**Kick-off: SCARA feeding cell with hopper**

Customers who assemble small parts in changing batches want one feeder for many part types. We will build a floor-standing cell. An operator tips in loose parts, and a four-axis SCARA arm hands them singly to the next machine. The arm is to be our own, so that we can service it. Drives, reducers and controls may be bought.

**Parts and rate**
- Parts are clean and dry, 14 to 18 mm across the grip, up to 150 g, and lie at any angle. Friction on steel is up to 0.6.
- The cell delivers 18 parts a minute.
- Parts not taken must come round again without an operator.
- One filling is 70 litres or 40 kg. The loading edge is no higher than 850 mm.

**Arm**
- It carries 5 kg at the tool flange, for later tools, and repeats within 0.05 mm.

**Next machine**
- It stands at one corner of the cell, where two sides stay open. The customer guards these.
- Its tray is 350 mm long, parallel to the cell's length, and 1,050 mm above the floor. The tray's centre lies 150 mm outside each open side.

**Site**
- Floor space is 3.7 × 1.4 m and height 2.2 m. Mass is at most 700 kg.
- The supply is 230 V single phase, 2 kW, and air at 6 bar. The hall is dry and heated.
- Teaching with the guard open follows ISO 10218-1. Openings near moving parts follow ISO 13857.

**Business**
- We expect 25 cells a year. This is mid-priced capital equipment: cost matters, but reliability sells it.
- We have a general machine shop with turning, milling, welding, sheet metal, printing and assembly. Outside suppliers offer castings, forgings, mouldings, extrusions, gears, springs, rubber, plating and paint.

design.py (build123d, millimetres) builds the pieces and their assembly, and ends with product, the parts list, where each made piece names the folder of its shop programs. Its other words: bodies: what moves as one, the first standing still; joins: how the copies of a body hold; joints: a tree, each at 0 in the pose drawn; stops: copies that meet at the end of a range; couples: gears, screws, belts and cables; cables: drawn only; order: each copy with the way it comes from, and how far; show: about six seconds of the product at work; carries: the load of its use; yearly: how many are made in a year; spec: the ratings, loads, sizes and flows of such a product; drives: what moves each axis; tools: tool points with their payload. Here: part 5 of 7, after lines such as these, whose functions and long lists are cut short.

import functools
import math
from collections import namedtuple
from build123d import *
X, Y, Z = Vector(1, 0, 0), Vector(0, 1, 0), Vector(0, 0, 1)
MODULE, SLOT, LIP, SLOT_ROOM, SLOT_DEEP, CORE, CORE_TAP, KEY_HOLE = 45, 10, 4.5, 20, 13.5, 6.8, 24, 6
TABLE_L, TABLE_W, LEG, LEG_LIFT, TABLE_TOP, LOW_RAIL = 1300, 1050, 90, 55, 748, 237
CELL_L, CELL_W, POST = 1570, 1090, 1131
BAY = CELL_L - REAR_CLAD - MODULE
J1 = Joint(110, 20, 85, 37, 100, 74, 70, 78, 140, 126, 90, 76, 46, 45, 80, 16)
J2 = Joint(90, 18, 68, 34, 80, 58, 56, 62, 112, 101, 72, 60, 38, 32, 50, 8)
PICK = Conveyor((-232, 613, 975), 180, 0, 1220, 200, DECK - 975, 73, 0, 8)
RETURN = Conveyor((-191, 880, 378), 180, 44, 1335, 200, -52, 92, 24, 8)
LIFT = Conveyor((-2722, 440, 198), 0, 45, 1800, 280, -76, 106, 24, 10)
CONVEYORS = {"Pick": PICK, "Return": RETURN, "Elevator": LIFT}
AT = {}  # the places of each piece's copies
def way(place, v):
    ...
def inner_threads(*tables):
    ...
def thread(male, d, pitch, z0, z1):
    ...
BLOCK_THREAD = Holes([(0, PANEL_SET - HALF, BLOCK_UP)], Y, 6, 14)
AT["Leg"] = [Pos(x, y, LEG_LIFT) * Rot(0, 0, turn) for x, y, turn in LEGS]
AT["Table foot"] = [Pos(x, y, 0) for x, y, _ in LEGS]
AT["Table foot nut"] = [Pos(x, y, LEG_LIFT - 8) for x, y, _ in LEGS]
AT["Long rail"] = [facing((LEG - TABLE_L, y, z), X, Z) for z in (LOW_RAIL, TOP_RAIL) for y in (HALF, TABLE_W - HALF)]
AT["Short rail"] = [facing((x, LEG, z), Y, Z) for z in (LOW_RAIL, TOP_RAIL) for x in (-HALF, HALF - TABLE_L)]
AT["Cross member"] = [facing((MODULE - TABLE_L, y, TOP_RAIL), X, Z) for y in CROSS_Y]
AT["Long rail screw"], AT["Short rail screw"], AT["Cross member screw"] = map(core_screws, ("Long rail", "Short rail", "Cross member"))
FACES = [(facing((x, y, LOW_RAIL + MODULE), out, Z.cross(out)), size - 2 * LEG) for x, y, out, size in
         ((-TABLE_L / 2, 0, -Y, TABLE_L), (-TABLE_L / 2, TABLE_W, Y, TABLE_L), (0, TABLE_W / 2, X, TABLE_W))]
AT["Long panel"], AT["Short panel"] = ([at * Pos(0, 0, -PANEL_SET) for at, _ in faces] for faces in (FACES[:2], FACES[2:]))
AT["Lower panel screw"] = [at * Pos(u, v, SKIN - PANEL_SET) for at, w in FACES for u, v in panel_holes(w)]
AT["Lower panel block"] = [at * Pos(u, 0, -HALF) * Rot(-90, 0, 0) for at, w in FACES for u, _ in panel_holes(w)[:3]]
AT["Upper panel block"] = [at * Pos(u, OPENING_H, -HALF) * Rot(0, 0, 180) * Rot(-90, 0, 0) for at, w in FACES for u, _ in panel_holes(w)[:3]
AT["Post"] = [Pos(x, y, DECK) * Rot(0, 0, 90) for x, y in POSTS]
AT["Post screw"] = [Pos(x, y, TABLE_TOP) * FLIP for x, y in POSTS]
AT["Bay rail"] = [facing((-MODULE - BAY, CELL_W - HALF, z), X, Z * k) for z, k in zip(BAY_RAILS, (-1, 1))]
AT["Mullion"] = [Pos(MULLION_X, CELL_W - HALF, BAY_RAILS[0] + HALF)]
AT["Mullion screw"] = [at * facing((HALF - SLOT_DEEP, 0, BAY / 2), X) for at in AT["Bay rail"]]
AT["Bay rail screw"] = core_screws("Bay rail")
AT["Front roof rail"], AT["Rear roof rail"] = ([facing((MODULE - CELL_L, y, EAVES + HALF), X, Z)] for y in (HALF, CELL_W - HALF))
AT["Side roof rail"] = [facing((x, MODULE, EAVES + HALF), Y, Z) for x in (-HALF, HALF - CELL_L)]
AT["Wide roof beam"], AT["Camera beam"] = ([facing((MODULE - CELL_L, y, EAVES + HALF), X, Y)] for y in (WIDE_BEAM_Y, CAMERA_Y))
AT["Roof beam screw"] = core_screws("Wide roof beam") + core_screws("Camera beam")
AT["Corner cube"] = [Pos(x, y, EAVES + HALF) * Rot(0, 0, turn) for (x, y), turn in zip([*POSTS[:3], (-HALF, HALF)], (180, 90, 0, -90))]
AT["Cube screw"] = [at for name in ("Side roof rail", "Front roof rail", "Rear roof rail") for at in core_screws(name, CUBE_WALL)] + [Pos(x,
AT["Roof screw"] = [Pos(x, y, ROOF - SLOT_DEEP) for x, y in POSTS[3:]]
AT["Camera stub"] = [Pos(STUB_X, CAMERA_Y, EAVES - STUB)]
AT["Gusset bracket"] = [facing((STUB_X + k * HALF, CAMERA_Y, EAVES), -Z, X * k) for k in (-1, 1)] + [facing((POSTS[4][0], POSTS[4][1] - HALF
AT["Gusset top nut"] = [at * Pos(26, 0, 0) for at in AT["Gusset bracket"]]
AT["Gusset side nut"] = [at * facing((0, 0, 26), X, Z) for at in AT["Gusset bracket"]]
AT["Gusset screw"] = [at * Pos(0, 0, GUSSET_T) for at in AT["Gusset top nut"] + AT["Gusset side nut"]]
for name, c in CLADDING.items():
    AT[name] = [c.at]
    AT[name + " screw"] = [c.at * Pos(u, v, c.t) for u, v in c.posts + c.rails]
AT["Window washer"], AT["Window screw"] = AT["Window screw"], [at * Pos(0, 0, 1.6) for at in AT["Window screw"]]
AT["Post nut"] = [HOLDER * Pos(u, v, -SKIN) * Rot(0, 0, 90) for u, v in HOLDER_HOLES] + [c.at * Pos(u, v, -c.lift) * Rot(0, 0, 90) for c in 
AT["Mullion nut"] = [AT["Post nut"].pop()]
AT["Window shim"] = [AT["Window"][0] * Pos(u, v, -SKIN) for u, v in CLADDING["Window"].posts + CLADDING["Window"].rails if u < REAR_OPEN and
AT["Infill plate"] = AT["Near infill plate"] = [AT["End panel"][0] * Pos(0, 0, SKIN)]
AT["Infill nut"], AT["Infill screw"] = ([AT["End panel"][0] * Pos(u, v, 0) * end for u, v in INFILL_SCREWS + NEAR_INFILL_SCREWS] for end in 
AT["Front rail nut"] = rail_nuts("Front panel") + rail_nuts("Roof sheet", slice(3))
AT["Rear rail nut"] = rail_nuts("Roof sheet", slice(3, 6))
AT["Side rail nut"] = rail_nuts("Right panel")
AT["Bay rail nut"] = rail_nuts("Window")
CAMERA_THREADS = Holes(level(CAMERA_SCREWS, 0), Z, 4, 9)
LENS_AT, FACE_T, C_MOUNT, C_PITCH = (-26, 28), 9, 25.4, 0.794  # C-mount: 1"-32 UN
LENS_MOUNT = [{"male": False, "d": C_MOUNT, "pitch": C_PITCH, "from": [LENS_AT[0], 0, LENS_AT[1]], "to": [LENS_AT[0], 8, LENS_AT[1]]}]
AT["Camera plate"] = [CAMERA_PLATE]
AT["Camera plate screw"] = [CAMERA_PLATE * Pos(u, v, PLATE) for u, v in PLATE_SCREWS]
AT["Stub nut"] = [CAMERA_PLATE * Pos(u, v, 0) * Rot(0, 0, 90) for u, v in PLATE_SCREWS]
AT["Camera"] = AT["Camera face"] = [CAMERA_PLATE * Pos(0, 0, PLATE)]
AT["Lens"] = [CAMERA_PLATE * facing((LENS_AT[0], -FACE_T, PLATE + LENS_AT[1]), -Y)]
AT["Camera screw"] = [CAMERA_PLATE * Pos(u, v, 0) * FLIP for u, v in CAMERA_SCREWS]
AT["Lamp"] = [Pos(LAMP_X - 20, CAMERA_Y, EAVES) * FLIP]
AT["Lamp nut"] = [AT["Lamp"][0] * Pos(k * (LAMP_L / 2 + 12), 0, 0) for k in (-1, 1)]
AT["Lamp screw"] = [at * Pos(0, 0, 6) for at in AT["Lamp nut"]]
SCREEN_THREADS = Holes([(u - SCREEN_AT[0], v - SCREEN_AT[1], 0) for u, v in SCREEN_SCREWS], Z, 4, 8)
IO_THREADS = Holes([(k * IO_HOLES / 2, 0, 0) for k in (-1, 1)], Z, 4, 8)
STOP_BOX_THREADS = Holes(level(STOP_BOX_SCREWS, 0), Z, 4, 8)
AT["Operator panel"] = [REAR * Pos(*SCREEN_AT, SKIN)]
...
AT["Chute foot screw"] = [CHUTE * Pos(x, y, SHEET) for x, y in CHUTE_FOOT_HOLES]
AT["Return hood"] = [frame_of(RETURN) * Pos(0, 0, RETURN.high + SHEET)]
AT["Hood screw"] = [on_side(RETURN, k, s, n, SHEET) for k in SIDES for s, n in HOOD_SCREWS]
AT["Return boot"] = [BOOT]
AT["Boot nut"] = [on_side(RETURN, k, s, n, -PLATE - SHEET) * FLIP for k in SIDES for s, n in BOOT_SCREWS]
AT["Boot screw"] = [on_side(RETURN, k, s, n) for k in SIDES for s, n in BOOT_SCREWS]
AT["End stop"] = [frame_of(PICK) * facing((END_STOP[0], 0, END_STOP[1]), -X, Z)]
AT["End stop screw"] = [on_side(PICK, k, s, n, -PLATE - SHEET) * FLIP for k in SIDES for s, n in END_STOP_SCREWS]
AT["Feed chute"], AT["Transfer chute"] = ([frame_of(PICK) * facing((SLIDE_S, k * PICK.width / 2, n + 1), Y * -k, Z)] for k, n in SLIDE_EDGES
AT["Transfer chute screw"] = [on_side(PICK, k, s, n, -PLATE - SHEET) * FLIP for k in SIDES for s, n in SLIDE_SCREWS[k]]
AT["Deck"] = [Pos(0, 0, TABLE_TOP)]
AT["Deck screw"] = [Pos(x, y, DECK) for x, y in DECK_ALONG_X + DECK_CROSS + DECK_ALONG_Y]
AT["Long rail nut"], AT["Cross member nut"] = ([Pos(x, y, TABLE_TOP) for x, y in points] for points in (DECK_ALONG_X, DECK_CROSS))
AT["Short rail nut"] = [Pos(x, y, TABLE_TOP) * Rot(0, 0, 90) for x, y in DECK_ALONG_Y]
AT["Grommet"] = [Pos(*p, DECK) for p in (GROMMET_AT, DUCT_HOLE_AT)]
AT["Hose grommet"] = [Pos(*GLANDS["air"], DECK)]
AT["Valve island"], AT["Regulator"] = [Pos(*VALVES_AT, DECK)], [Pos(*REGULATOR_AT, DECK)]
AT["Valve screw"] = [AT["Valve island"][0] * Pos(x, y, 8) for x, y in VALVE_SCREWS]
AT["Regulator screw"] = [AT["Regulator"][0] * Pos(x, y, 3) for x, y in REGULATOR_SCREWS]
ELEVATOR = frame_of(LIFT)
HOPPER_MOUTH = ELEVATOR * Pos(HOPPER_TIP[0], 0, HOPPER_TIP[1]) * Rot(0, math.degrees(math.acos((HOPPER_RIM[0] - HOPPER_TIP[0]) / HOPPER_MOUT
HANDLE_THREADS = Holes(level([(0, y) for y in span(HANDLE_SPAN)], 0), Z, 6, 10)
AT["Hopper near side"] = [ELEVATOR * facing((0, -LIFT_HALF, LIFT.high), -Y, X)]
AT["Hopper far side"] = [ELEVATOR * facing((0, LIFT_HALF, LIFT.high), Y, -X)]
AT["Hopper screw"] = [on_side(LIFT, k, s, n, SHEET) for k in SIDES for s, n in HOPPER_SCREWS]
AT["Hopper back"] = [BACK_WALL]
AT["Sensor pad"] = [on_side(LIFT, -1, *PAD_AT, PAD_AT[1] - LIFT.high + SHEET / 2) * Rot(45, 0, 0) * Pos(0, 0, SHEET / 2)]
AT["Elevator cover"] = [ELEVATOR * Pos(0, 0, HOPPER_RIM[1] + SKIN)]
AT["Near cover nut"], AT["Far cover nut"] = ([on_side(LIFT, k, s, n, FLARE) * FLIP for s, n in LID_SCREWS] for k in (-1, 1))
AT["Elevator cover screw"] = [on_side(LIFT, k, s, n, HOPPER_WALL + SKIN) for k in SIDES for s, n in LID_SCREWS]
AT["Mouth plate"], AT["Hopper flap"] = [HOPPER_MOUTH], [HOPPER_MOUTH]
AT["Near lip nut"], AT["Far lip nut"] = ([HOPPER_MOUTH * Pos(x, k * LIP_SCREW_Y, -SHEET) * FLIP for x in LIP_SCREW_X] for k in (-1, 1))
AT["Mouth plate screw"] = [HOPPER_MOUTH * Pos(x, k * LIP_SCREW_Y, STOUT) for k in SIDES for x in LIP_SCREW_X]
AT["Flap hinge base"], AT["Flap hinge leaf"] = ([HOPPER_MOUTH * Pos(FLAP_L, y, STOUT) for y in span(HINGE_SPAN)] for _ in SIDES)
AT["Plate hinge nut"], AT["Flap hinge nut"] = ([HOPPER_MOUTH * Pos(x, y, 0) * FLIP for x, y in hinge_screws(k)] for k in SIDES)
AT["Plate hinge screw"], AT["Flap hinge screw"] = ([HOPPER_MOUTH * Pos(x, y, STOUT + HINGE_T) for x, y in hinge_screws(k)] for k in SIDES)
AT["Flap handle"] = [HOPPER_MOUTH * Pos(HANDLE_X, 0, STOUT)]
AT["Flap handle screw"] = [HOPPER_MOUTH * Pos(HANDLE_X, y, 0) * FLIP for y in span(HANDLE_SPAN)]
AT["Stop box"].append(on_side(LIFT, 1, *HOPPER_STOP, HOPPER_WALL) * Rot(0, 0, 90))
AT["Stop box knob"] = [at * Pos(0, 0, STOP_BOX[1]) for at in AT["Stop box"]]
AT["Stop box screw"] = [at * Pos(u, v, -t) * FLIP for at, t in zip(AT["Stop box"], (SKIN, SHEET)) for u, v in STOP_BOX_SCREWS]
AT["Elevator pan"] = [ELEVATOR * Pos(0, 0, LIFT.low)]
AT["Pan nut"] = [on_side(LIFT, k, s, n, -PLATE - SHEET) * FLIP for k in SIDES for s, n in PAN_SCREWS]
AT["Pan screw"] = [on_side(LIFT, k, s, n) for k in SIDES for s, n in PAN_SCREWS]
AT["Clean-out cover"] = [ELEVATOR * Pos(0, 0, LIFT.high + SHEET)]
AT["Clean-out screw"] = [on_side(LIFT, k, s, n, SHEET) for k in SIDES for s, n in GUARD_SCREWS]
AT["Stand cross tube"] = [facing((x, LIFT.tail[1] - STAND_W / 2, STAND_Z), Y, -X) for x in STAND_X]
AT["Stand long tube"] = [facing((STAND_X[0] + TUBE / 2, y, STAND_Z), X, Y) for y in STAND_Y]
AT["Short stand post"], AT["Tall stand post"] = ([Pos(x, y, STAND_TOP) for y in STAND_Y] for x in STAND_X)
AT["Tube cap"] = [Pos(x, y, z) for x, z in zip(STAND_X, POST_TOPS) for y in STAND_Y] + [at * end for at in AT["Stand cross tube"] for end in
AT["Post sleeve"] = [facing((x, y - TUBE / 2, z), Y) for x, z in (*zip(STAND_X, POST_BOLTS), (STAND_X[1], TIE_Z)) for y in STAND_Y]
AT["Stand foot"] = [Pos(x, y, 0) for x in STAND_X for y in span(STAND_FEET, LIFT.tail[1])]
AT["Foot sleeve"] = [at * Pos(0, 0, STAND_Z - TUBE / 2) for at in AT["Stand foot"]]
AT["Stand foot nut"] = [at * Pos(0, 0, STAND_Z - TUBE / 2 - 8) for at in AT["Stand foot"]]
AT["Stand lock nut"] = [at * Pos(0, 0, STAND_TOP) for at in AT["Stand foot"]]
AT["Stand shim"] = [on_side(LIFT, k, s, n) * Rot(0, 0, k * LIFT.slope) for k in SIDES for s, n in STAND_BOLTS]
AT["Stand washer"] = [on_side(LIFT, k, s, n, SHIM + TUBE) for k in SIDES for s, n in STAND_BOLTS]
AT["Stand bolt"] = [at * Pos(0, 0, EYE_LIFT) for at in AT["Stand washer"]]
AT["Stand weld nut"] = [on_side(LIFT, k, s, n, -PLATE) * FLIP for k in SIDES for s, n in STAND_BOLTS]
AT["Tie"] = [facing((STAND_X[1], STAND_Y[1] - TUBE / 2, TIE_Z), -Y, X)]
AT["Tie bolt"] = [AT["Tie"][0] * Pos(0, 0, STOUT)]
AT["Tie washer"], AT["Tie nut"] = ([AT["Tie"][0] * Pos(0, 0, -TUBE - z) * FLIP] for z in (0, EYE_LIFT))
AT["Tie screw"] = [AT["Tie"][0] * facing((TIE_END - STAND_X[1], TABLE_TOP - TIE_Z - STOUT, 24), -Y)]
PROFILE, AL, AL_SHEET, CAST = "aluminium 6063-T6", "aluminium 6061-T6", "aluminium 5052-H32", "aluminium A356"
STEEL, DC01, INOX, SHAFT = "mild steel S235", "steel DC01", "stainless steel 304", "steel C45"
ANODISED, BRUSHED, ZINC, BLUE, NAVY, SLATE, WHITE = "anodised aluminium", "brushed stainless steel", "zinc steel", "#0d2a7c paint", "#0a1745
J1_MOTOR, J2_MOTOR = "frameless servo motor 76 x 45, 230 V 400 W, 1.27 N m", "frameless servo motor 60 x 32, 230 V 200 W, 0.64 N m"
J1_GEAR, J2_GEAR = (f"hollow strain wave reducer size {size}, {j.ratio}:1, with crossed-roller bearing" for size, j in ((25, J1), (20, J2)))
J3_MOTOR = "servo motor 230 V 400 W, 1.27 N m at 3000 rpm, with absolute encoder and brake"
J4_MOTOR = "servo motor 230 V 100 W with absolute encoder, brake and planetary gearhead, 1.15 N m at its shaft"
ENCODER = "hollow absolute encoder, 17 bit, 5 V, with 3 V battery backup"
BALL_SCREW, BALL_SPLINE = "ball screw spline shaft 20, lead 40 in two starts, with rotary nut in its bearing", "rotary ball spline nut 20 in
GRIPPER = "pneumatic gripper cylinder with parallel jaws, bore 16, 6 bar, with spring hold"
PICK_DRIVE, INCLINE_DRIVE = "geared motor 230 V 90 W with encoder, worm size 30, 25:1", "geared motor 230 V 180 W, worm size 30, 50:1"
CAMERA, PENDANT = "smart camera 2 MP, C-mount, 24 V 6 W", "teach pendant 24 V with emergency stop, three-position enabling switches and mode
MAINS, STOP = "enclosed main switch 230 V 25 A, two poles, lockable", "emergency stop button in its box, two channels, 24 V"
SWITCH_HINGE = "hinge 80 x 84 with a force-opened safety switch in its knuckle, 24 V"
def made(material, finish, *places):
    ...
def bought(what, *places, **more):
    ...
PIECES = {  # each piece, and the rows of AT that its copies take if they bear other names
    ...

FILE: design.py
    "Cabinet shell": made(DC01, "light grey paint"),
    "Cabinet side": made(DC01, "light grey paint"),
    "Cabinet cover": made(INOX, BRUSHED),
    "Backplate": made("galvanised steel DX51D", ZINC),
    "Pedestal foot": made(STEEL, BLUE),
    "Pedestal column": made(STEEL, BLUE),
    "Pedestal top": made(STEEL, BLUE),
    "Pedestal gusset": made(STEEL, BLUE),
    "Base": made(CAST, SLATE),
    "Connector plate": made(STEEL, ZINC),
    "Harness bracket": made(STEEL, ZINC),
    "Dust ring": made(AL, ANODISED),
    "Battery board": made("FR4", "green plastic"),
    "Arm board": made("FR4", "green plastic"),
    "J1 motor housing": made(AL, ANODISED),
    "J1 motor cap": made(AL, ANODISED),
    "J1 rotor shaft": made("alloy steel 42CrMo4", "steel"),
    "J1 cable tube": made(INOX, "stainless steel"),
    "J2 motor housing": made(AL, ANODISED),
    "J2 motor cap": made(AL, ANODISED),
    "J2 rotor shaft": made("alloy steel 42CrMo4", "steel"),
    "J2 cable tube": made(INOX, "stainless steel"),

    "Tube guide": made("acetal (POM)", "white plastic", "J1 tube guide", "J2 tube guide"),
    "First link": made(CAST, WHITE),
    "Shoulder cap": made(AL_SHEET, WHITE),
    "Elbow cap": made(AL_SHEET, WHITE),
    "Tube mouth": made("acetal (POM)", "white plastic"),
    "Stop dog": made(SHAFT, "blackened steel", "Base dog", "Link dog"),
    "Stop buffer": made("PA6", "white plastic", "J1 buffer", "J2 buffer"),
    "Quill buffer": made("rubber NBR", "black rubber"),
    "Second link": made(CAST, WHITE),
    "Drive plate": made(AL, ANODISED),
    "Motor cover": made("PA12", WHITE),
    "Nose cover": made("PA12", WHITE),
    "J3 motor plate": made(STEEL, ZINC),
    "J4 motor plate": made(STEEL, ZINC),
    "Screw nut pulley": made(AL, ANODISED),
    "Spline nut pulley": made(AL, ANODISED),
    "Tool hub": made(AL, ANODISED),
    "Tool bar": made(AL, ANODISED),
    "Finger": made(AL, ANODISED),
    "Pick near side": made(STEEL, NAVY),
    "Pick far side": made(STEEL, NAVY),
    "Return side": made(STEEL, BLUE),
    "Elevator side": made(STEEL, BLUE),
    "Pick bed": made(INOX, BRUSHED),
    "Return bed": made(INOX, BRUSHED),
    "Elevator bed": made(INOX, BRUSHED),
    "Idler drum": made(AL, ANODISED, "Pick idler drum", "Return idler drum"),
    "Wide idler drum": made(AL, ANODISED, "Elevator idler drum"),
    "Drive drum": made(AL, ANODISED, "Pick drive drum", "Return drive drum"),
    "Wide drive drum": made(AL, ANODISED, "Elevator drive drum"),
    "Idler axle": made(SHAFT, "steel", "Pick idler axle", "Return idler axle"),
    "Wide idler axle": made(SHAFT, "steel", "Elevator idler axle"),
    "Drive stub": made(SHAFT, "steel", "Pick drive stub", "Return drive stub", "Elevator drive stub"),
    "Plain stub": made(SHAFT, "steel", "Pick plain stub", "Return plain stub", "Elevator plain stub"),
    "Bearing housing": made(AL, ANODISED, "Pick bearing housing", "Return bearing housing", "Elevator bearing housing"),
    "Take-up lug": made(STEEL, BLUE, "Pick lug", "Return lug", "Elevator lug"),
    "Angle bracket": made(PROFILE, ANODISED, "Pick bracket", "Return bracket"),
    "Stay": made(STEEL, BLUE),
    "Guide rail": made(PROFILE, ANODISED),
    "Chute front": made(DC01, BLUE),
    "Chute cheek": made(DC01, BLUE),
    "Chute floor": made(DC01, BLUE),
    "Return boot": made(DC01, BLUE),
    "Return hood": made(DC01, NAVY),
    "Hopper near side": made(DC01, BLUE),
    "Hopper far side": made(DC01, BLUE),
    "Hopper back": made(DC01, BLUE),
    "Sensor pad": made(STEEL, BLUE),
    "Elevator cover": made(DC01, BLUE),
    "Mouth plate": made(AL_SHEET, ANODISED),
    "Hopper flap": made(AL_SHEET, ANODISED),
    "Elevator pan": made(DC01, BLUE),
    "Clean-out cover": made(DC01, BLUE),
    "Feed chute": made(INOX, BRUSHED),
    "Transfer chute": made(INOX, BRUSHED),
    "End stop": made(INOX, BRUSHED),
    "Stand cross tube": made(STEEL, BLUE),
    "Stand long tube": made(STEEL, BLUE),
    "Short stand post": made(STEEL, BLUE),
    "Tall stand post": made(STEEL, BLUE),
    "Post sleeve": made(STEEL, BLUE),
    "Foot sleeve": made(STEEL, BLUE),
    "Tube cap": made(STEEL, BLUE),
    "Tie": made(STEEL, ZINC),
    "Table foot": bought("levelling foot M16 x 110, pad 80", grams=420, threads=thread(True, 16, 2, 38, 110), finish="steel", material="steel"),
    "Stand foot": bought("levelling foot M16 x 210, pad 100", grams=720, threads=thread(True, 16, 2, 38, 210), finish="steel", material="steel"),
    "Panel block": bought("twist-lock panel clip block, slot 10, M6", "Lower panel block", "Upper panel block", grams=22, threads=inner_threads(BLOCK_THREAD), finish="black plastic", material="PA6-GF30"),
    "Corner cube": bought("cube connector 45", grams=110, finish=ANODISED, material="aluminium"),
    "Gusset bracket": bought("die-cast bracket 45 x 45", grams=55, finish=ANODISED, material="aluminium"),
    "Slot nut M6": bought("sliding nut M6 with spring ball, slot 10", "Post nut", "Front rail nut", "Rear rail nut", "Side rail nut", "Bay rail nut", "Mullion nut", "Gusset top nut", "Gusset side nut", "Stub nut", "Lamp nut", "Leg nut", "Cover rail nut", "Long rail floor nut", "Short rail floor nut", grams=18, threads=thread(False, 6, 1, -1, -LIP - 5), finish=ZINC, material="steel"),
    "Slot nut M8": bought("sliding nut M8 with spring ball, slot 10", "Long rail nut", "Short rail nut", "Cross member nut", grams=17, threads=thread(False, 8, 1.25, -1, -LIP - 5), finish=ZINC, material="steel"),
    "Camera": bought(CAMERA, grams=220, threads=inner_threads(CAMERA_THREADS) + LENS_MOUNT, finish="black paint", material="aluminium"),
    "Camera face": bought(CAMERA, grams=30, finish="yellow plastic", material="ABS"),
    "Lens": bought("C-mount lens 16 mm", grams=60, threads=thread(True, C_MOUNT, C_PITCH, -FACE_T - 5, -FACE_T), finish="black paint", material="aluminium"),
    "Lamp": bought("LED tube lamp 24 V 8 W", grams=450, finish="light grey plastic", material="PC"),
    "Operator panel": bought("7 inch touch panel 24 V 8 W", grams=700, threads=inner_threads(SCREEN_THREADS), finish="black plastic", material="ABS"),
    "Push button": bought("22 mm push button head", grams=20, threads=thread(True, 22, 1, -16, -1), finish="black plastic", material="ABS"),
    "Contact block": bought("contact block with ring nut for a 22 mm button, 24 V 3 A", grams=30, threads=thread(False, 22, 1, 0, 16), finish="black plastic", material="ABS"),
    "IO box": bought("M12 sensor distribution box 24 V", grams=280, threads=inner_threads(IO_THREADS), finish="black plastic", material="ABS"),
    "Cable duct": bought("slotted trunking 40 x 40", grams=300, finish="grey plastic", material="PVC"),
    "Pendant": bought(PENDANT, grams=1300, finish="black plastic", material="ABS"),
    "Pendant screen": bought(PENDANT, grams=200, finish="#7f94a8 plastic", material="ABS"),
    "Stop button": bought(PENDANT, grams=40, finish="red plastic", material="ABS"),
    "Key switch": bought(PENDANT, grams=30, finish="steel", material="steel"),
    "Enabling switch": bought(PENDANT, grams=15, finish="dark grey plastic", material="ABS"),
    "Stop box": bought(STOP, grams=150, threads=inner_threads(STOP_BOX_THREADS), finish="yellow plastic", material="PC"),
    "Stop box knob": bought(STOP, grams=40, finish="red plastic", material="ABS"),
    "Flap hinge base": bought(SWITCH_HINGE, grams=190, finish="stainless steel", material="stainless steel 304"),
    "Flap hinge leaf": bought(SWITCH_HINGE, grams=175, finish="stainless steel", material="stainless steel 304"),
    "Flap handle": bought("bow handle M6, 100 between screws, 38 high", grams=60, threads=inner_threads(HANDLE_THREADS), finish="black paint", material="aluminium"),
    "Main switch": bought(MAINS, grams=320, finish="yellow plastic", material="PC"),
    "Switch handle": bought(MAINS, grams=30, finish="red plastic", material="PC"),
    "Guard socket": bought("M12 panel socket in an M20 body, 8 ways, 24 V", grams=25, threads=thread(True, GLAND_THREAD, 1.5, -12, 0), finish="nickel", material="brass"),
    "Entry frame": bought("split cable entry frame with grommets and strain relief, 20 cables", grams=190, threads=inner_threads(ENTRY_THREADS), finish="black plastic", material="PA6-GF30"),
    "Robot controller": bought("four-axis servo controller 230 V 1800 W, with separate 24 V control supply and monitored teach speed", grams=9000, finish="dark grey plastic", material="ABS"),
    "DIN rail": bought("top hat rail 35 x 7.5", grams=140, finish=ZINC, material="steel"),
    "Isolator": bought("isolator with circuit breaker 230 V 16 A, rail clip", grams=350, finish="light grey plastic", material="ABS"),
    "Breaker": bought("circuit breaker 230 V C6, one pole and neutral, rail clip", grams=120, finish="light grey plastic", material="ABS"),
    "Power supply": bought("power supply 230 V to 24 V 240 W, rail clip", grams=900, finish="grey plastic", material="ABS"),
    "Protector": bought("electronic fuse 24 V, eight channels of 1 to 4 A, rail clip", grams=200, finish="grey plastic", material="ABS"),
    "Safety relay": bought("configurable safety relay 24 V, six two-channel inputs, three two-channel outputs with delay, monitored reset, rail clip", grams=320, finish="yellow plastic", material="ABS"),
    "Contactor": bought("contactor 230 V 18 A, coil 24 V, rail clip", grams=350, finish="dark grey plastic", material="ABS"),
    "Cell PLC": bought("PLC 24 V with encoder input, rail clip", grams=400, finish="dark grey plastic", material="ABS"),
    "Ethernet switch": bought("five-port Ethernet switch 24 V, rail clip", grams=200, finish="grey plastic", material="ABS"),
    "Inverter": bought("frequency inverter 230 V 370 W with two-channel safe torque off, rail clip", grams=800, finish="dark grey plastic", material="ABS"),
    "Cable saddle": bought("open snap-in saddle for 8 mm cable", grams=6, finish="black plastic", material="PA6"),
    "Gland": bought("cable gland M20 x 1.5 with strain relief, 6 to 12 mm", grams=11, threads=thread(True, GLAND_THREAD, 1.5, -9, 0), finish="grey plastic", material="PA6"),
    "Gland nut": bought("gland lock nut M20 x 1.5", grams=2, threads=thread(False, GLAND_THREAD, 1.5, 0, 5), finish="grey plastic", material="PA6"),
    "Air plug": bought("quick coupling plug DN 7.2 for 8 mm hose", grams=30, finish="nickel", material="brass"),
    "Hose grommet": bought("grommet for a 17 mm hole", grams=3, finish="black rubber", material="rubber NBR"),
    "Earth lug": bought("ring terminal M6 for the earth wire", "Backplate lug", "Deck lug", "Panel lug", grams=2, finish="tin", material="copper"),
    "Fan": bought("fan 120 mm 24 V 5 W with filter and guard", grams=280, threads=inner_threads(FAN_THREADS), finish="black plastic", material="ABS"),
    "Side grommet": bought("grommet for a 14 mm hole", "Side grommet", "Stop grommet", grams=2, finish="black rubber", material="rubber NBR"),
    "Grommet": bought("grommet for a 50 mm hole", grams=15, finish="black rubber", material="rubber NBR"),
    "Valve island": bought("valve island, five 5/2 valves 24 V, 6 bar", grams=620, finish="light grey paint", material="aluminium"),
    "Regulator": bought("filter regulator G1/4 with gauge and push-in ports, 6 bar", grams=300, finish="grey paint", material="aluminium"),
    "Base socket": bought("keyed circular power socket M28 with plug, 16 ways with leading earth, 250 V 10 A", grams=140, threads=thread(True, SOCKET_THREADS[0], 1.5, -16, 0), finish=ANODISED, material="aluminium"),
    "Socket nut": bought("lock nut M28 x 1.5", grams=12, threads=thread(False, SOCKET_THREADS[0], 1.5, 0, 5), finish=ZINC, material="steel"),
    "Signal socket": bought("keyed circular signal socket with plug, M20 panel thread, 26 ways, 60 V 3 A", grams=80, threads=thread(True, SOCKET_THREADS[1], 1.5, -16, 0), finish=ANODISED, material="aluminium"),
    "Signal socket nut": bought("lock nut M20 x 1.5", grams=8, threads=thread(False, SOCKET_THREADS[1], 1.5, 0, 5), finish=ZINC, material="steel"),
    "Arm earth lug": bought("toothed ring terminal M4 for the earth wire", "Base lug", "First link lug", "Second link lug", grams=1, finish="tin", material="copper"),
    "Air fitting": bought("push-in bulkhead union M8 for 4 mm tube", "Base air fitting", grams=8, threads=thread(True, 8, 0.75, -10, 0), finish="nickel", material="brass"),
    "Cover elbow": bought("push-in bulkhead elbow M8 for 4 mm tube", grams=9, threads=thread(True, 8, 0.75, -10, 0), finish="black plastic", material="brass"),
    "Bulkhead nut": bought("lock nut M8 x 0.75", "Cover air nut", "Base air nut", grams=1, threads=thread(False, 8, 0.75, 0, 3), finish="nickel", material="brass"),
    "Gripper elbow": bought("push-in elbow M5 for 4 mm tube", grams=5, threads=thread(True, 5, 0.8, -4, 0), finish="nickel", material="brass"),
    "Motor plug": bought("keyed 12-way distribution plug 250 V 10 A", grams=12, finish="white plastic", material="PA6"),
    "Mains plug": bought("CEE plug 230 V 16 A", grams=130, finish="blue plastic", material="PA6"),
    "User connector": bought("keyed 19-way signal socket 24 V", grams=20, threads=inner_threads(USER_THREADS), finish="grey plastic", material="ABS"),
    "Release button": bought("12 mm brake release button 24 V 2 A", grams=10, threads=thread(True, 12, 0.75, -12, 0), finish="steel", material="steel"),
    "Release button nut": bought("lock nut M12 x 0.75", grams=2, threads=thread(False, 12, 0.75, 0, 3), finish="steel", material="steel"),
    "J1 stator": bought(J1_MOTOR, grams=832, finish="copper", material="steel"),
    "J1 rotor": bought(J1_MOTOR, grams=338, finish="steel", material="steel"),
    "J1 circular spline": bought(J1_GEAR, grams=620, threads=inner_threads(ring_threads(J1)), finish="steel", material="steel"),
    "J1 flexspline": bought(J1_GEAR, grams=740, threads=inner_threads(output_threads(J1)), finish="steel", material="steel"),
    "J1 wave generator": bought(J1_GEAR, grams=180, finish="steel", material="steel"),
    "J1 O-ring": bought("ORING 78x1.5"),
    "J2 stator": bought(J2_MOTOR, grams=416, finish="copper", material="steel"),
    "J2 rotor": bought(J2_MOTOR, grams=130, finish="steel", material="steel"),
    "J2 circular spline": bought(J2_GEAR, grams=380, threads=inner_threads(ring_threads(J2)), finish="steel", material="steel"),
    "J2 flexspline": bought(J2_GEAR, grams=350, threads=inner_threads(output_threads(J2)), finish="steel", material="steel"),
    "J2 wave generator": bought(J2_GEAR, grams=90, finish="steel", material="steel"),
    "J2 O-ring": bought("ORING 62x1.5"),
    "Rotor bearing inner": bought("BEARING 6805", "J1 bearing inner", "J2 bearing inner"),
    "Rotor bearing outer": bought("BEARING 6805", "J1 bearing outer", "J2 bearing outer"),
    "Wave spring": bought("bearing preload wave spring 37, free height 2.5", "J1 wave spring", "J2 wave spring", grams=2, finish="steel", material="spring steel"),
    "Shaft seal": bought("lip seal 25 x 35 x 4", "J1 shaft seal", "J2 shaft seal", "J1 output seal", "J2 output seal", grams=4, finish="black rubber", material="rubber NBR"),
    "Encoder": bought(ENCODER, "J1 encoder", "J2 encoder", grams=40, finish="black plastic", material="ABS"),
    "Encoder ring": bought(ENCODER, "J1 encoder ring", "J2 encoder ring", grams=25, finish="steel", material="steel"),
    "Harness anchor": bought("slit rubber multi-hole gland insert 22 x 12", grams=3, finish="black rubber", material="rubber NBR"),
    "Harness clip": bought("screw-down cable clip with strap, M3", "Base clip", "Link clip", grams=2, finish="white plastic", material="PA6"),
    "J3 servo": bought(J3_MOTOR, grams=1200, finish="black paint", material="aluminium"),
    "J3 servo shaft": bought(J3_MOTOR, grams=50, finish="steel", material="steel"),
    "J4 servo": bought(J4_MOTOR, grams=870, threads=inner_threads(J4_THREADS), finish="black paint", material="aluminium"),
    "J4 servo shaft": bought(J4_MOTOR, grams=25, finish="steel", material="steel"),
    "J3 motor pulley": bought("timing pulley 5M, 32 teeth, with keyway", grams=75, threads=inner_threads(hub_thread(J3_HUB, J3_SERVO[4])), finish=ANODISED, material="aluminium"),
    "J3 belt": bought("toothed belt HTD 5M, 345 x 12", grams=15, finish="black rubber", material="rubber NBR"),
    "J4 motor pulley": bought("timing pulley 5M, 14 teeth, with keyway", grams=20, threads=inner_threads(hub_thread(J4_HUB, J4_SERVO[4])), finish=ANODISED, material="aluminium"),
    "J4 belt": bought("toothed belt HTD 5M, 440 x 12", grams=20, finish="black rubber", material="rubber NBR"),
    "Quill": bought(BALL_SCREW, grams=540, finish="chrome", material="steel"),
    "Screw nut": bought(BALL_SCREW, grams=270, threads=inner_threads(NUT_THREADS), finish="steel", material="steel"),
    "Screw nut housing": bought(BALL_SCREW, grams=280, finish="steel", material="steel"),
    "Spline nut": bought(BALL_SPLINE, grams=380, threads=inner_threads(NUT_THREADS), finish="steel", material="steel"),
    "Spline nut housing": bought(BALL_SPLINE, grams=320, finish="steel", material="steel"),
    "Collar": bought("slit clamp collar 20 x 41", "Upper collar", "Lower collar", grams=48, threads=inner_threads(COLLAR_THREAD), finish=ANODISED, material="aluminium"),
    "Circlip": bought("circlip DIN 471 20 x 1.2", grams=2, finish="steel", material="spring steel"),
    "Gripper": bought(GRIPPER, grams=140, threads=inner_threads(GRIPPER_THREADS, GRIPPER_PORTS), finish=ANODISED, material="aluminium"),
    "Jaw": bought(GRIPPER, grams=22, threads=inner_threads(JAW_THREADS), finish="steel", material="steel"),
    "Pick belt": bought("endless translucent PU belt 194 x 2668", grams=1200, finish="#d8d8d4 plastic", material="TPU"),
    "Return belt": bought("cleated PU belt 194 x 2897, spiral-laced", grams=1500, finish="#2f6b3f plastic", material="TPU"),
    "Elevator belt": bought("cleated PU belt 274 x 3820, spiral-laced", grams=3700, finish="#2f6b3f plastic", material="TPU"),
    "Backlight": bought("LED backlight 24 V 20 W with opal window", grams=900, threads=inner_threads(*BACKLIGHT_THREADS), finish="white plastic", material="aluminium"),
    "Roller bearing inner": bought("BEARING 6004", "Pick idler inner", "Return idler inner", "Elevator idler inner", "Pick head inner", "Return head inner", "Elevator head inner"),
    "Roller bearing outer": bought("BEARING 6004", "Pick idler outer", "Return idler outer", "Elevator idler outer", "Pick head outer", "Return head outer", "Elevator head outer"),
    "Pick gearmotor": bought(PICK_DRIVE, "Pick gearmotor", grams=4700, finish="#6c7073 paint", material="aluminium"),
    "Pick hollow shaft": bought(PICK_DRIVE, "Pick hollow shaft", grams=145, finish="steel", material="steel"),
    "Incline gearmotor": bought(INCLINE_DRIVE, "Return gearmotor", "Elevator gearmotor", grams=4700, finish="#6c7073 paint", material="aluminium"),
    "Incline hollow shaft": bought(INCLINE_DRIVE, "Return hollow shaft", "Elevator hollow shaft", grams=145, finish="steel", material="steel"),
    "Key": bought("parallel key DIN 6885 A 5 x 5 x 30", "Pick key", "Return key", "Elevator key", grams=6, finish="steel", material="steel"),
    "Eye bolt": bought("eye bolt DIN 444 M8 x 90", "Pick eye bolt", "Return eye bolt", "Elevator eye bolt", grams=45, threads=[{"male": True, "d": 8, "pitch": 1.25, "from": [40, 0, EYE_T / 2], "to": [EYE_L, 0, EYE_T / 2]}], finish=ZINC, material="steel"),
    "Spacer": bought("heavy washer DIN 7349 M8", "Pick spacer", "Return spacer", "Elevator spacer", "Stand washer", "Tie washer", grams=8, finish=ZINC, material="steel"),
    "Weld nut": bought("weld nut DIN 929 M8", "Stand weld nut", grams=6, threads=thread(False, 8, 1.25, 0, 6.5), finish="steel", material="mild steel S235"),
    "Clinch nut": bought("CLINCH M6", "Pick bed nut", "Return bed nut", "Elevator bed nut", "Pan nut", "Backplate clinch nut", "Near cover nut", "Far cover nut", "Infill nut", "Boot nut", "Near lip nut", "Far lip nut", "Plate hinge nut", "Flap hinge nut"),
    "Insert": bought("INSERT M3x5.7"),
    "Standoff": bought("STANDOFF M3x8"),
    "Backplate standoff": bought("STANDOFF M6x8"),
    "Earth stud": bought("STUD M6x10"),
    "Thin nut M16": bought("ISO4035 M16", "Table foot nut", "Stand foot nut"),
    "Nut M16": bought("ISO4032 M16", "Stand lock nut"),
    "Nut M8": bought("ISO4032 M8", "Pick take-up nut", "Return take-up nut", "Elevator take-up nut", "Tie nut"),
    "Nut M6": bought("ISO4032 M6", "Duct nut", "Saddle nut", "Earth nut"),
    "Washer M6": bought("large washer M6 x 18", "Window washer", grams=3, finish=ZINC, material="steel"),
    "Shim M6": bought("shim washer DIN 988 6 x 12 x 1.5", "Window shim", grams=1, finish="steel", material="steel"),
    "Slotted shim": bought("slotted stainless shim 35 x 30, 2 thick or as the gap needs", "Cabinet shim", "Stand shim", grams=13, finish="steel", material="stainless steel 304"),
    "Washer M10": bought("ISO7089 M10", "Pedestal washer", "Base washer"),
    "Dowel 6": bought("ISO2338 6x16", "Base dowel"),
    "Dowel 4": bought("ISO2338 4x12", "Drive plate dowel", "Hub dowel", "Gripper dowel"),
    "Base diamond pin": bought("diamond locating pin 6 m6 x 16, hardened and ground", grams=3, finish="steel", material="steel"),
    "Drive plate diamond pin": bought("diamond locating pin 4 m6 x 12, hardened and ground", grams=1, finish="steel", material="steel"),
    "Hexagon bolt M10x30": bought("ISO4017 M10x30", "Pedestal bolt", "Base bolt"),
    "Hexagon bolt M8x70": bought("ISO4017 M8x70", "Stand bolt", "Tie bolt"),
    "Flange screw M8x25": bought("button head flange screw M8 x 25, 10.9", "Long rail screw", "Short rail screw", "Cross member screw", "Bay rail screw", "Roof beam screw", grams=14, threads=thread(True, 8, 1.25, -25, 0), finish=ZINC, material="steel"),
    "Button screw M8x30, thread lock": bought("ISO7380 M8x30", "Cube screw", "Pick axle screw", "Return axle screw", "Elevator axle screw"),
    "Cap screw M8x50": bought("ISO4762 M8x50", "Roof screw", "Mullion screw"),
    "Countersunk screw M8x25": bought("ISO10642 M8x25", "Deck screw"),
    "Countersunk screw M8x35": bought("ISO10642 M8x35", "Post screw"),
    "Button screw M6x12": bought("ISO7380 M6x12", "Lower panel screw", "Front panel screw", "Right panel screw", "End panel screw", "Rear panel screw", "Sill panel screw", "Roof sheet screw", "Holder screw", "Duct screw", "Cabinet screw", "Cabinet cover screw", "Switch screw", "Pick bed screw", "Return bed screw", "Elevator bed screw", "Boot screw", "Stay screw", "Chute foot screw", "Regulator screw", "Tie screw", "Floor screw", "Saddle screw", "Deck earth screw", "Plate hinge screw", "Flap hinge screw", "Flap handle screw", finish=ZINC),
    "Button screw M6x16": bought("ISO7380 M6x16", "Window screw", "Gusset screw", "Camera plate screw", "Lamp screw", "Backlight screw", "Pick deck screw", "Return deck screw", finish=ZINC),
    "Button screw M6x10": bought("ISO7380 M6x10", "Pick bracket screw", "Return bracket screw", "Guide screw", "Controller screw", "Backplate screw", "Pan screw", "Mouth plate screw", finish=ZINC),
    "Button screw M6x8": bought("ISO7380 M6x8", "DIN rail screw", "Earth screw", "Chute screw", "Transfer chute screw", "End stop screw", "Hopper screw", "Clean-out screw", "Elevator cover screw", "Infill screw", "Hood screw", finish=ZINC),
    "Cap screw M6x20, thread lock": bought("ISO4762 M6x20", "Pick housing screw", "Return housing screw", "Elevator housing screw", "Valve screw"),
    "Cap screw M6x30, thread lock": bought("ISO4762 M6x30", "Pick gearmotor screw", "Return gearmotor screw", "Elevator gearmotor screw"),
    "Cap screw M5x16, thread lock": bought("ISO4762 M5x16", "J1 flange screw", "J2 flange screw", "Base dog screw", "Link dog screw"),
    "Cap screw M5x25, thread lock": bought("ISO4762 M5x25", "Tool bar screw"),
    "Cap screw M4x16, thread lock": bought("ISO4762 M4x16", "J1 reducer screw", "J2 reducer screw", "J1 output screw", "J2 output screw", "Spline nut pulley screw", "Screw nut pulley screw", "Gripper screw"),
    "Cap screw M4x12, thread lock": bought("ISO4762 M4x12", "Drive plate screw", "J3 plate screw", "J4 plate screw", "J4 servo screw", "Spline nut screw", "Screw nut screw", "Collar screw", "Camera screw"),
    "Cap screw M4x10, thread lock": bought("ISO4762 M4x10", "J3 servo screw"),
    "Button screw M4x8": bought("ISO7380 M4x8", "Operator panel screw", "IO box screw", "Fan screw", "Connector plate screw", "Entry screw", "Stop box screw", "Harness bracket screw"),
    "Button screw M4x6, nylon patch": bought("ISO7380 M4x6", "Base earth screw", "First link earth screw", "Second link earth screw"),
    "Cap screw M3x12, thread lock": bought("ISO4762 M3x12", "J1 cap screw", "J2 cap screw"),
    "Cap screw M3x25, nylon patch": bought("ISO4762 M3x25", "J1 encoder screw", "J2 encoder screw"),
    "Button screw M3x8, thread lock": bought("ISO7380 M3x8", "Link cap screw", "Cover screw", "Base clip screw", "Link clip screw"),
    "Button screw M3x8": bought("ISO7380 M3x8", "User connector screw"),
    "Button screw M3x10, thread lock": bought("ISO7380 M3x10", "Finger screw", "Tube mouth screw"),
    "Button screw M3x6": bought("ISO7380 M3x6", "Battery board screw", "Arm board screw", "Motor plug screw"),
    "Set screw M4x6, thread lock": bought("ISO4026 M4x6", "J3 set screw", "J4 set screw"),
    "Set screw M6x10, thread lock": bought("ISO4026 M6x10", "Hub set screw"),
}
COPIES = {}  # the names of the copies in each row of AT

for name, (rows, _) in PIECES.items():
    count = 0
    for row in rows or [name]:
        COPIES[row] = [f"{name}-{count + k + 1}" for k in range(len(AT[row]))]
        count += len(AT[row])


def placed(name, piece):
    return [at * piece for row in PIECES[name][0] or [name] for at in AT[row]]


def named(*rows):
    """The copies of some rows; (row, 0, 2) picks from one."""
    return [n for row in rows for n in (COPIES[row] if isinstance(row, str) else [COPIES[row[0]][k] for k in row[1:]])]


def one(row, k=0):
    return COPIES[row][k]


PLACE = {n: at for row in COPIES for n, at in zip(COPIES[row], AT[row])}

# ---------------------------------------------------------------- order of assembly


def put(what, side=Z, travel=60):
    """A group's name, or copies, coming from one side."""
    return [{"put": ["@" + what] if isinstance(what, str) else what, "from": list(side), "travel": travel}]


def fit(*rows, side=Z, travel=40):
    """Copies that come in along an axis of their own, those of one direction together."""
    steps = {}
    for n in named(*rows):
        steps.setdefault(tuple(round(v, 4) + 0 for v in way(PLACE[n], side)), []).append(n)
    return [step for side, names in steps.items() for step in put(names, side, travel)]


def start(*rows):
    return [{"put": named(*rows)}]


def aside(name, steps, side=Z, travel=60):
    """Built on the bench, then brought in."""
    return [{"group": name, "steps": steps}] + put(name, side, travel)


def slipped_on(row):
    return [{"put": named(row), "in_place": "wound"}]


def picks(row, first, count):
    return (row, *range(first, first + count))


def rail_steps(kind, k):
    """A table rail with its panel blocks, slot nuts and core screws."""
    face, along = (k % 2 + 2 * (kind == "Short rail"), way(AT[kind][k], Z))
    blocks = picks("Upper panel block" if k > 1 else "Lower panel block", 3 * face, 3) if face < len(FACES) else picks("Cover rail nut", 3 * (k // 2), 3)
    steps = start((kind, k)) + put(named(blocks), along, TABLE_L)
    nuts = kind + (" nut" if k > 1 else " floor nut")
    count = len(AT[nuts]) // 2
    steps += put(named(picks(nuts, count * (k % 2), count)), along, TABLE_L)
    return steps + fit(picks(kind + " screw", 4 * k, 4))


def table_steps():
    controls = (start("Backplate") + fit("Backplate clinch nut") + fit("DIN rail") + fit("DIN rail screw") + fit(*DEVICES, side=X, travel=DIN_L + 50) + fit("Robot controller", "Backplate lug")
                + fit("Controller screw", "Earth screw"))
    cabinet = start("Cabinet shell") + fit("Backplate standoff", side=-Z) + put(named(("Cabinet side", 0)), Y) + put(named(("Cabinet side", 1)), -Y) + aside("controls", controls, -X, CABINET_D)
    cabinet += fit("Backplate screw", "Entry frame", travel=20) + fit("Entry screw")
    steps = start("Table foot") + fit("Table foot nut", travel=80) + fit("Leg", travel=80) + put(named("Leg nut"), Z, 450)
    for kind, k in (("Long rail", 0), ("Long rail", 1), ("Short rail", 0), ("Short rail", 1), ("Long rail", 2), ("Long rail", 3)):
        steps += aside(f"{kind} {k + 1}".lower(), rail_steps(kind, k), Z, 600 if k < 2 else 130)
    top = rail_steps("Short rail", 2)
    for k, side in enumerate((-Y, Y)):
        member = start(("Cross member", k)) + put(named(picks("Cross member nut", 2 * k, 2)), X, TABLE_L) + fit(picks("Cross member screw", 4 * k, 4))
        top += aside(f"cross member {k + 1}", member, side, 420)
    top += aside("short rail 4", rail_steps("Short rail", 3), Y, 600)
    steps += aside("top frame", top, Z, 130)
    steps += aside("cabinet", cabinet, -X, CABINET_D + 20) + fit("Cabinet shim", side=X) + fit("Cabinet screw") + fit("Main switch", "Switch handle") + fit("Switch screw")
    steps += aside("floor", start("Floor sheet") + fit("Gland", "Guard socket") + fit("Gland nut"), -Z, 200) + fit("Floor screw")
    deck = start("Deck") + fit("Post") + fit("Post screw") + fit("Grommet", "Hose grommet", "Deck lug") + fit("Deck earth screw")
    return steps + aside("deck", deck) + fit("Deck screw")


def conveyor_steps(n):
    c = CONVEYORS[n]
    across = Vector(way(frame_of(c), Y))
    sides = [("Pick near side", 0), ("Pick far side", 0)] if c is PICK else [(f"{n} side", k) for k in (0, 1)]
    plates = [start(sides[k]) + put(named((f"{n} lug", k)), across * SIDES[k]) + (fit(picks("Stand weld nut", 2 * k, 2)) if c is LIFT else []) for k in (0, 1)]
    bearing = lambda kind, k: named((f"{n} {kind} inner", k), (f"{n} {kind} outer", k))
    idler = start(f"{n} idler axle") + put(named(f"{n} idler drum"), across, c.width) + put(bearing("idler", 0), across) + put(bearing("idler", 1), -across)
    drive = start(f"{n} drive drum") + fit(f"{n} drive stub") + fit(f"{n} plain stub") + fit(f"{n} key", side=X)
    steps = aside(f"{n} first side", plates[0]) + aside(f"{n} bed", start(f"{n} bed") + fit(f"{n} bed nut", travel=15) + (fit("Backlight", side=-Z) if c is PICK else []), -across)
    steps += aside(f"{n} idler", idler, -across) + aside(f"{n} drive roller", drive, -across, 120) + put(named(f"{n} belt"), -across, c.width + 120)
    if c is LIFT:
        steps += aside("pan", start("Elevator pan") + fit("Pan nut", travel=15), -across, c.width + 20)
    steps += aside(f"{n} second side", plates[1], -across, 120) + fit(f"{n} bed screw", *{"Pick": ["Backlight screw"], "Elevator": ["Pan screw"]}.get(n, []))
    for k in (0, 1):
        at, side = AT[f"{n} bearing housing"][k], k if drive_side(c) == 1 else 1 - k
        steps += aside(f"{n} head bearing {k + 1}", start((f"{n} bearing housing", k)) + put(bearing("head", side), way(at, Z)), way(at, -Z), 110)
    if c is RETURN:
        steps += fit("Return hood") + fit("Hood screw")
    steps += fit(f"{n} housing screw") + fit(f"{n} gearmotor", f"{n} hollow shaft", travel=90) + fit(f"{n} gearmotor screw") + fit(f"{n} spacer")
    for k in (0, 1):
        steps += aside(f"{n} take-up {k + 1}", start((f"{n} eye bolt", k)) + fit((f"{n} take-up nut", k), side=-Z), way(frame_of(c), -X), 30)
    return steps + fit(f"{n} axle screw")


def feeder_steps():
    chute = start("Chute front") + put(named("Chute cheek"), Vector(-1, 0, -1).normalized()) + put(named("Chute floor"), -X)
    pick = conveyor_steps("Pick") + fit("Side grommet") + fit("Pick bracket", side=X) + fit("Pick bracket screw") + put(named("Guide rail")) + fit("Guide screw")
    back = conveyor_steps("Return") + fit("Stay") + fit("Stay screw") + fit("Return bracket", side=X) + fit("Return bracket screw")
    steps = aside("end chute", chute, Z, 120) + fit("Chute foot screw") + aside("pick conveyor", pick, Z, 300) + fit("Pick deck screw", "Chute screw")
    steps += put(named("Feed chute", "Transfer chute", "End stop")) + fit("Transfer chute screw", "End stop screw")
    steps += [{"group": "return conveyor", "steps": back}, {"put": ["@return conveyor"], "path": [way(frame_of(RETURN), (320, 0, 0)), [0, 0, 560]]}] + fit("Return deck screw")
    steps += [{"group": "boot", "steps": start("Return boot") + fit("Boot nut", travel=15)}]
    steps += [{"put": ["@boot"], "path": [way(frame_of(RETURN), (-12, 0, 0)), way(frame_of(RETURN), (0, 0, 22)), [0, -400, 0], [0, 0, -100], [0, -800, 0]]}]
    return steps + fit("Boot screw") + fit("Valve island", "Regulator") + fit("Valve screw", "Regulator screw")


def motor_steps(n):
    """The wave generator is pressed on while the shaft's rear end stands bare on an anvil, so that no bearing carries the force; encoder and tube guide follow."""
    out = Vector(way(MOTORS[n][1], Z))
    bearing = lambda k: named((f"{n} bearing inner", k), (f"{n} bearing outer", k))
    steps = start(f"{n} motor housing") + put(bearing(0), -out, 80) + put(named(f"{n} stator"), -out, 80)
    steps += aside(f"{n} rotor", start(f"{n} rotor shaft") + put(named(f"{n} rotor"), -out, 90) + put(bearing(1), -out), -out, 110)
    steps += aside(f"{n} end cap", start(f"{n} motor cap") + put(named(f"{n} wave spring"), out), -out) + fit(f"{n} cap screw")
    steps += put(named(f"{n} shaft seal", f"{n} O-ring"), out) + put(named(f"{n} circular spline", f"{n} flexspline", f"{n} wave generator"), out)
    steps += put(named(f"{n} output seal"), out) + fit(f"{n} reducer screw")
    return steps + put(named(f"{n} encoder", f"{n} encoder ring"), -out) + fit(f"{n} tube guide") + fit(f"{n} encoder screw")


def servo_steps(n):
    return (start(f"{n} motor plate") + fit(f"{n} servo", f"{n} servo shaft") + fit(f"{n} servo screw") + fit(f"{n} motor pulley", side=-Z) + fit(f"{n} set screw"))


def arm_steps():
    pedestal = start("Pedestal foot") + fit("Pedestal column") + fit("Pedestal gusset", side=X) + fit("Pedestal top")
    panel = (start("Connector plate") + fit("Standoff", side=-Z) + fit("Base socket", "Signal socket") + fit("Socket nut", "Signal socket nut") + fit("Base air fitting") + fit("Base air nut") + fit("Battery board") + fit("Battery board screw"))
    panel += fit("Base lug") + fit("Base earth screw") + aside("harness bracket", start("Harness bracket") + fit("Base clip") + fit("Base clip screw"), X) + fit("Harness bracket screw")
    quill = start("Drive plate") + put(named("Quill", "Screw nut", "Screw nut housing"), Z, 220) + fit("Screw nut screw") + put(named("Screw nut pulley"), -Z, 200) + fit("Screw nut pulley screw")
    quill += aside("J3 drive", servo_steps("J3")) + fit("J3 plate screw") + slipped_on("J3 belt")
    second = start("Second link") + put(named("J2 buffer"), -Z) + fit("Second link lug", "Drive plate dowel", "Drive plate diamond pin", travel=60) + fit("Second link earth screw", travel=60)
    second += aside("J2 drive", motor_steps("J2") + fit("Harness anchor"), Z, 100) + fit("J2 flange screw")
    second += put(named("Spline nut", "Spline nut housing"), Z, 120) + fit("Spline nut screw") + fit("Spline nut pulley", travel=60) + fit("Spline nut pulley screw")
    second += aside("J4 drive", servo_steps("J4")) + fit("J4 plate screw") + slipped_on("J4 belt") + aside("quill unit", quill, Z, 200) + fit("Drive plate screw")
    second += fit("Quill buffer", travel=240) + put(named("Upper collar")) + put(named("Lower collar"), -Z, 70) + [{"put": named("Circlip"), "in_place": "opened"}] + fit("Collar screw")
    hood_parts = (start("Motor cover") + fit("Insert") + fit("Arm board", "Motor plug") + fit("Arm board screw", "Motor plug screw") + fit("User connector", "Release button", "Cover elbow") + fit("User connector screw", "Release button nut", "Cover air nut"))
    tool = start("Tool bar") + fit("Hub dowel", "Gripper dowel") + put(named("Gripper", "Jaw"), -Z) + fit("Gripper screw", "Gripper elbow") + fit("Finger", side=-Z) + fit("Finger screw") + fit("Tool hub") + fit("Tool bar screw")
    steps = aside("pedestal", pedestal) + fit("Pedestal washer") + fit("Pedestal bolt") + fit("Base dowel", "Base diamond pin") + fit("Base") + fit("Base washer", travel=20) + fit("Base bolt")
    steps += aside("J1 drive", motor_steps("J1"), Z, 120) + fit("J1 flange screw") + fit("Dust ring", "Base dog") + fit("Base dog screw") + put(named("J1 buffer"))
    steps += aside("first link", start("First link") + fit("Link dog") + fit("Link dog screw")) + fit("J1 output screw") + fit("J1 cable tube", side=-Z, travel=180)
    steps += aside("second link", second, Z, 40) + fit("J2 output screw", travel=80) + fit("J2 cable tube", side=-Z, travel=210)
    steps += fit("Link clip", "Tube mouth", "First link lug", travel=80) + fit("Link clip screw", "Tube mouth screw", "First link earth screw", travel=80) + fit("Shoulder cap", "Elbow cap") + fit("Link cap screw")
    steps += aside("connector panel", panel, -X, 100) + fit("Connector plate screw") + aside("motor cover", hood_parts, Z, 150) + fit("Nose cover", travel=270) + fit("Cover screw")
    return steps + aside("tool", tool, -Z) + fit("Hub set screw")


def enclosure_steps():
    steps = put(named("Post nut", ("Gusset side nut", 2)), Z, POST + 20)
    bay = start("Mullion") + put(named("Mullion nut"), Z, POST / 2)
    for k in (0, 1):
        bay += aside(f"bay rail {k + 1}", start(("Bay rail", k)) + put(named(picks("Bay rail nut", 2 * k, 2)), -X, BAY) + fit(picks("Bay rail screw", 2 * k, 2)), Z * (2 * k - 1))
    steps += aside("window bay", bay + fit("Mullion screw", travel=70), Z, POST)
    head = (start("Camera stub") + put(named(("Gusset side nut", 0, 1), "Stub nut"), Z, 120) + fit(("Gusset bracket", 0, 1), side=X) + fit(("Gusset screw", 3, 4))
            + aside("camera", start("Camera plate") + put(named("Camera", "Camera face"), Y) + fit("Camera screw", "Lens"), Y) + fit("Camera plate screw"))
    beam = start("Camera beam") + put(named(("Gusset top nut", 0, 1), "Lamp nut"), X, 1000) + fit(("Roof beam screw", 4, 5))
    roof = start(("Side roof rail", 0)) + put(named("Side rail nut", ("Gusset top nut", 2)), Y, 350)
    roof += aside("wide beam", start("Wide roof beam") + fit(picks("Roof beam screw", 0, 4)), -Y, 400) + aside("camera beam", beam, Y, 560) + put(named(("Side roof rail", 1)), Y, 600)
    roof += put(named("Corner cube")) + fit(picks("Cube screw", 0, 4), travel=70)
    for name in ("Front", "Rear"):
        roof += aside(f"{name} roof rail".lower(), start(f"{name} roof rail") + put(named(f"{name} rail nut"), X, CELL_L))
    roof += fit(picks("Cube screw", 4, 4), travel=70) + aside("camera head", head, -Z) + fit("Lamp") + fit(("Gusset screw", 0, 1), "Lamp screw")
    steps += aside("roof", roof, Z, 200) + fit(picks("Cube screw", 8, 3), "Roof screw", travel=70) + put(named(("Gusset bracket", 2)), -Y) + fit(("Gusset screw", 2, 5))
    rear_wall = (start("Rear panel") + fit("Operator panel", "Push button", travel=60) + fit("Operator panel screw", "Contact block", "IO box", "Cable duct") + fit("IO box screw", "Duct screw") + fit("Duct nut", travel=50))
    rear_wall += fit(("Stop box", 0), ("Stop box knob", 0), "Stop grommet") + fit(("Stop box screw", 0, 1))
    steps += aside("rear wall", rear_wall, Y, 70) + fit("Rear panel screw")
    steps += aside("right wall", start("Right panel") + fit("Cable saddle") + fit("Saddle screw") + fit("Saddle nut"), X) + fit("Right panel screw")
    steps += aside("end wall", start("End panel") + fit("Infill nut"), -X) + fit("End panel screw")
    for name in ("Sill panel", "Window", "Front panel", "Roof sheet"):
        steps += fit(*["Window shim"] * (name == "Window")) + fit(name) + fit(*["Window washer"] * (name == "Window")) + fit(name + " screw")
    for k, panel in enumerate(BONDED):
        fan = fit("Fan") + fit("Fan screw") if panel[0] == "Cabinet cover" else []
        steps += aside(f"earthed panel {k + 1}", start(panel) + fit(("Earth stud", k), side=-Z) + fit(("Panel lug", k)) + fit(("Earth nut", k)) + fan, way(AT[panel[0]][panel[1]], Z))
    steps += fit("Lower panel screw", "Cabinet cover screw") + fit("Pendant holder") + fit("Holder screw")
    return steps + [{"put": named("Pendant", "Pendant screen", "Stop button", "Key switch", "Enabling switch"), "path": [[0, 0, 20], [100, 0, 0]]}]


def elevator_steps():
    rise = way(ELEVATOR, Z)
    stand = start("Stand long tube") + put(named("Stand cross tube")) + fit("Short stand post", "Tall stand post") + fit("Post sleeve", "Foot sleeve", travel=60) + fit("Tube cap")
    for k in range(4):
        stand += aside(f"stand foot {k + 1}", start(("Stand foot", k)) + fit(("Stand foot nut", k), travel=100), -Z, 90)
    near = start("Hopper near side") + fit("Near cover nut", "Near lip nut") + fit("Sensor pad")
    hopper = start("Hopper back") + aside("near wall", near, way(ELEVATOR, X)) + aside("far wall", start("Hopper far side") + fit("Far cover nut", "Far lip nut"), way(ELEVATOR, X))
    hopper += fit(("Stop box", 1), ("Stop box knob", 1)) + fit(("Stop box screw", 2, 3))
    lift = conveyor_steps("Elevator") + aside("hopper", hopper, rise, 90) + fit("Hopper screw") + fit("Clean-out cover", side=-X, travel=300) + fit("Clean-out screw")
    lift += fit("Elevator cover") + fit("Elevator cover screw")
    flap = start("Hopper flap") + fit("Flap hinge nut", travel=15) + fit("Flap handle") + fit("Flap handle screw")
    mouth = start("Mouth plate") + fit("Plate hinge nut", travel=15) + aside("flap", flap, way(HOPPER_MOUTH, -X))
    mouth += fit("Flap hinge base", "Flap hinge leaf") + fit("Plate hinge screw", "Flap hinge screw")
    lift += aside("mouth cover", mouth, way(HOPPER_MOUTH, Z), 100) + fit("Mouth plate screw")
    whole = aside("stand", stand + fit("Stand lock nut")) + aside("elevator conveyor", lift, Z, 260) + fit("Stand shim", side=X, travel=160) + fit("Stand washer") + fit("Stand bolt", travel=80)
    whole += fit("Tie") + fit("Tie bolt", travel=80) + fit("Tie washer") + fit("Tie nut")
    return aside("elevator", whole, -X, 300) + fit("Tie screw") + put(named("Infill plate"), Y, 200) + put(named("Near infill plate"), -Y, 200) + fit("Infill screw")


# ---------------------------------------------------------------- joins, bodies and axes


def pairs(a, b, how):
    """Joins each copy of a to the nearest copy of b."""
    far = lambda p, q: (PLACE[p].position - PLACE[q].position).length
    return [[p, min(named(*b), key=lambda q: far(p, q)), how] for p in named(a)]

def joins():
    rows = [("Pedestal column", "Pedestal foot", "weld"), ("Pedestal top", "Pedestal column", "weld"), ("Pedestal gusset", "Pedestal column", "weld"), ("Pedestal gusset", "Pedestal foot", "weld"),
            ("Pedestal gusset", "Pedestal top", "weld"), ("Chute cheek", "Chute front", "weld"), ("Chute floor", "Chute front", "weld"), ("Hopper near side", "Hopper back", "weld"), ("Hopper far side", "Hopper back", "weld"),
            *((f"{a} {pin}", b, "press") for a, b in (("Base", "Pedestal top"), ("Drive plate", "Second link")) for pin in ("dowel", "diamond pin")),
            ("Dust ring", "Base", "press"), ("Standoff", "Connector plate", "press"), ("Grommet", "Deck", "press"), ("Hose grommet", "Deck", "press"), ("Backplate clinch nut", "Backplate", "press"),
            ("Pan nut", "Elevator pan", "press"), ("Boot nut", "Return boot", "press"), ("Insert", "Motor cover", "press"), ("Side grommet", "Pick far side", "press"), ("Upper collar", "Quill", "clamp"), ("Lower collar", "Quill", "clamp"),
            ("Circlip", "Quill", "clamp"), (("Quill buffer", 0), "Screw nut", "glue"), (("Quill buffer", 1), "Spline nut", "glue"), ("J1 buffer", "Base dog", "glue"), ("J2 buffer", "Second link", "glue"),
            ("Hub dowel", "Tool bar", "press"), ("Gripper dowel", "Tool bar", "press"),
            ("Cabinet side", "Cabinet shell", "weld"), ("Backplate standoff", "Cabinet shell", "press"), ("Sensor pad", "Hopper near side", "weld"), ("Near cover nut", "Hopper near side", "press"),
            ("Far cover nut", "Hopper far side", "press"), ("Near lip nut", "Hopper near side", "press"), ("Far lip nut", "Hopper far side", "press"),
            ("Plate hinge nut", "Mouth plate", "press"), ("Flap hinge nut", "Hopper flap", "press"), ("Infill nut", "End panel", "press"), ("Stop grommet", "Rear panel", "press"), *((("Earth stud", k), panel, "press") for k, panel in enumerate(BONDED)),
            ("Harness anchor", "J2 tube guide", "press"), ("Pendant", "Pendant holder", "rests")]
    for n in MOTORS:
        rows += [(f"{n} {a}", f"{n} {b}", how) for a, b, how in (("stator", "motor housing", "glue"), ("rotor", "rotor shaft", "glue"), ("encoder ring", "rotor shaft", "glue"), ("wave generator", "rotor shaft", "press"),
                                                                ("bearing inner", "rotor shaft", "press"), ("shaft seal", "motor housing", "press"), ("output seal", "flexspline", "press"))]
        rows += [(f"{n} cable tube", "First link", "glue"), ((f"{n} bearing outer", 0), f"{n} motor housing", "press"),
                 ((f"{n} bearing outer", 1), f"{n} motor cap", "glue")]  # bonded once the wave spring has set the preload
    for n in CONVEYORS:
        rows += [(f"{n} {a}", f"{n} {b}", "press") for a, b in (("bed nut", "bed"), ("idler inner", "idler axle"), ("idler outer", "idler drum"), ("drive stub", "drive drum"), ("plain stub", "drive drum"), ("head outer", "bearing housing"))]
    found = [pair for a, b, how in rows for pair in pairs(a, [b], how)]
    for n in CONVEYORS:
        found += pairs(f"{n} head inner", [f"{n} drive stub", f"{n} plain stub"], "press")
        found += [[lug, side, "weld"] for lug, side in zip(named(f"{n} lug"), named(*(["Pick near side", "Pick far side"] if n == "Pick" else [f"{n} side"])))]
    found += [[nut, one("Elevator side", k // 2), "weld"] for k, nut in enumerate(named("Stand weld nut"))]
    found += [[one(row, k), one("Stand cross tube", end), "weld"] for k in (0, 1) for row, end in (("Stand long tube", 0), ("Stand long tube", 1), ("Short stand post", 0), ("Tall stand post", 1))]
    found += [[cap, tube, "weld"] for cap, tube in zip(named("Tube cap"), named("Short stand post", "Tall stand post", ("Stand cross tube", 0, 0, 1, 1)))]
    found += [[tube, post, "weld"] for tube, post in zip(named("Post sleeve"), named("Short stand post", "Tall stand post", "Tall stand post"))]
    found += [[tube, one("Stand cross tube", k // 2), "weld"] for k, tube in enumerate(named("Foot sleeve"))]
    for up, row in enumerate(("Lower panel block", "Upper panel block")):
        found += [[block_, one("Long rail" if k < 6 else "Short rail", 2 * up + k // 3 % 2), "clamp"] for k, block_ in enumerate(named(row))]
    return found + [[n, one("DIN rail", device[3]), "clamp"] for name, device in DEVICES.items() for n in named(name)]


def parts_of(n, *rows):
    return named(*(f"{n} {row}" for row in rows))


ROTOR = ("rotor shaft", "rotor", "wave generator", "bearing inner", "encoder ring")
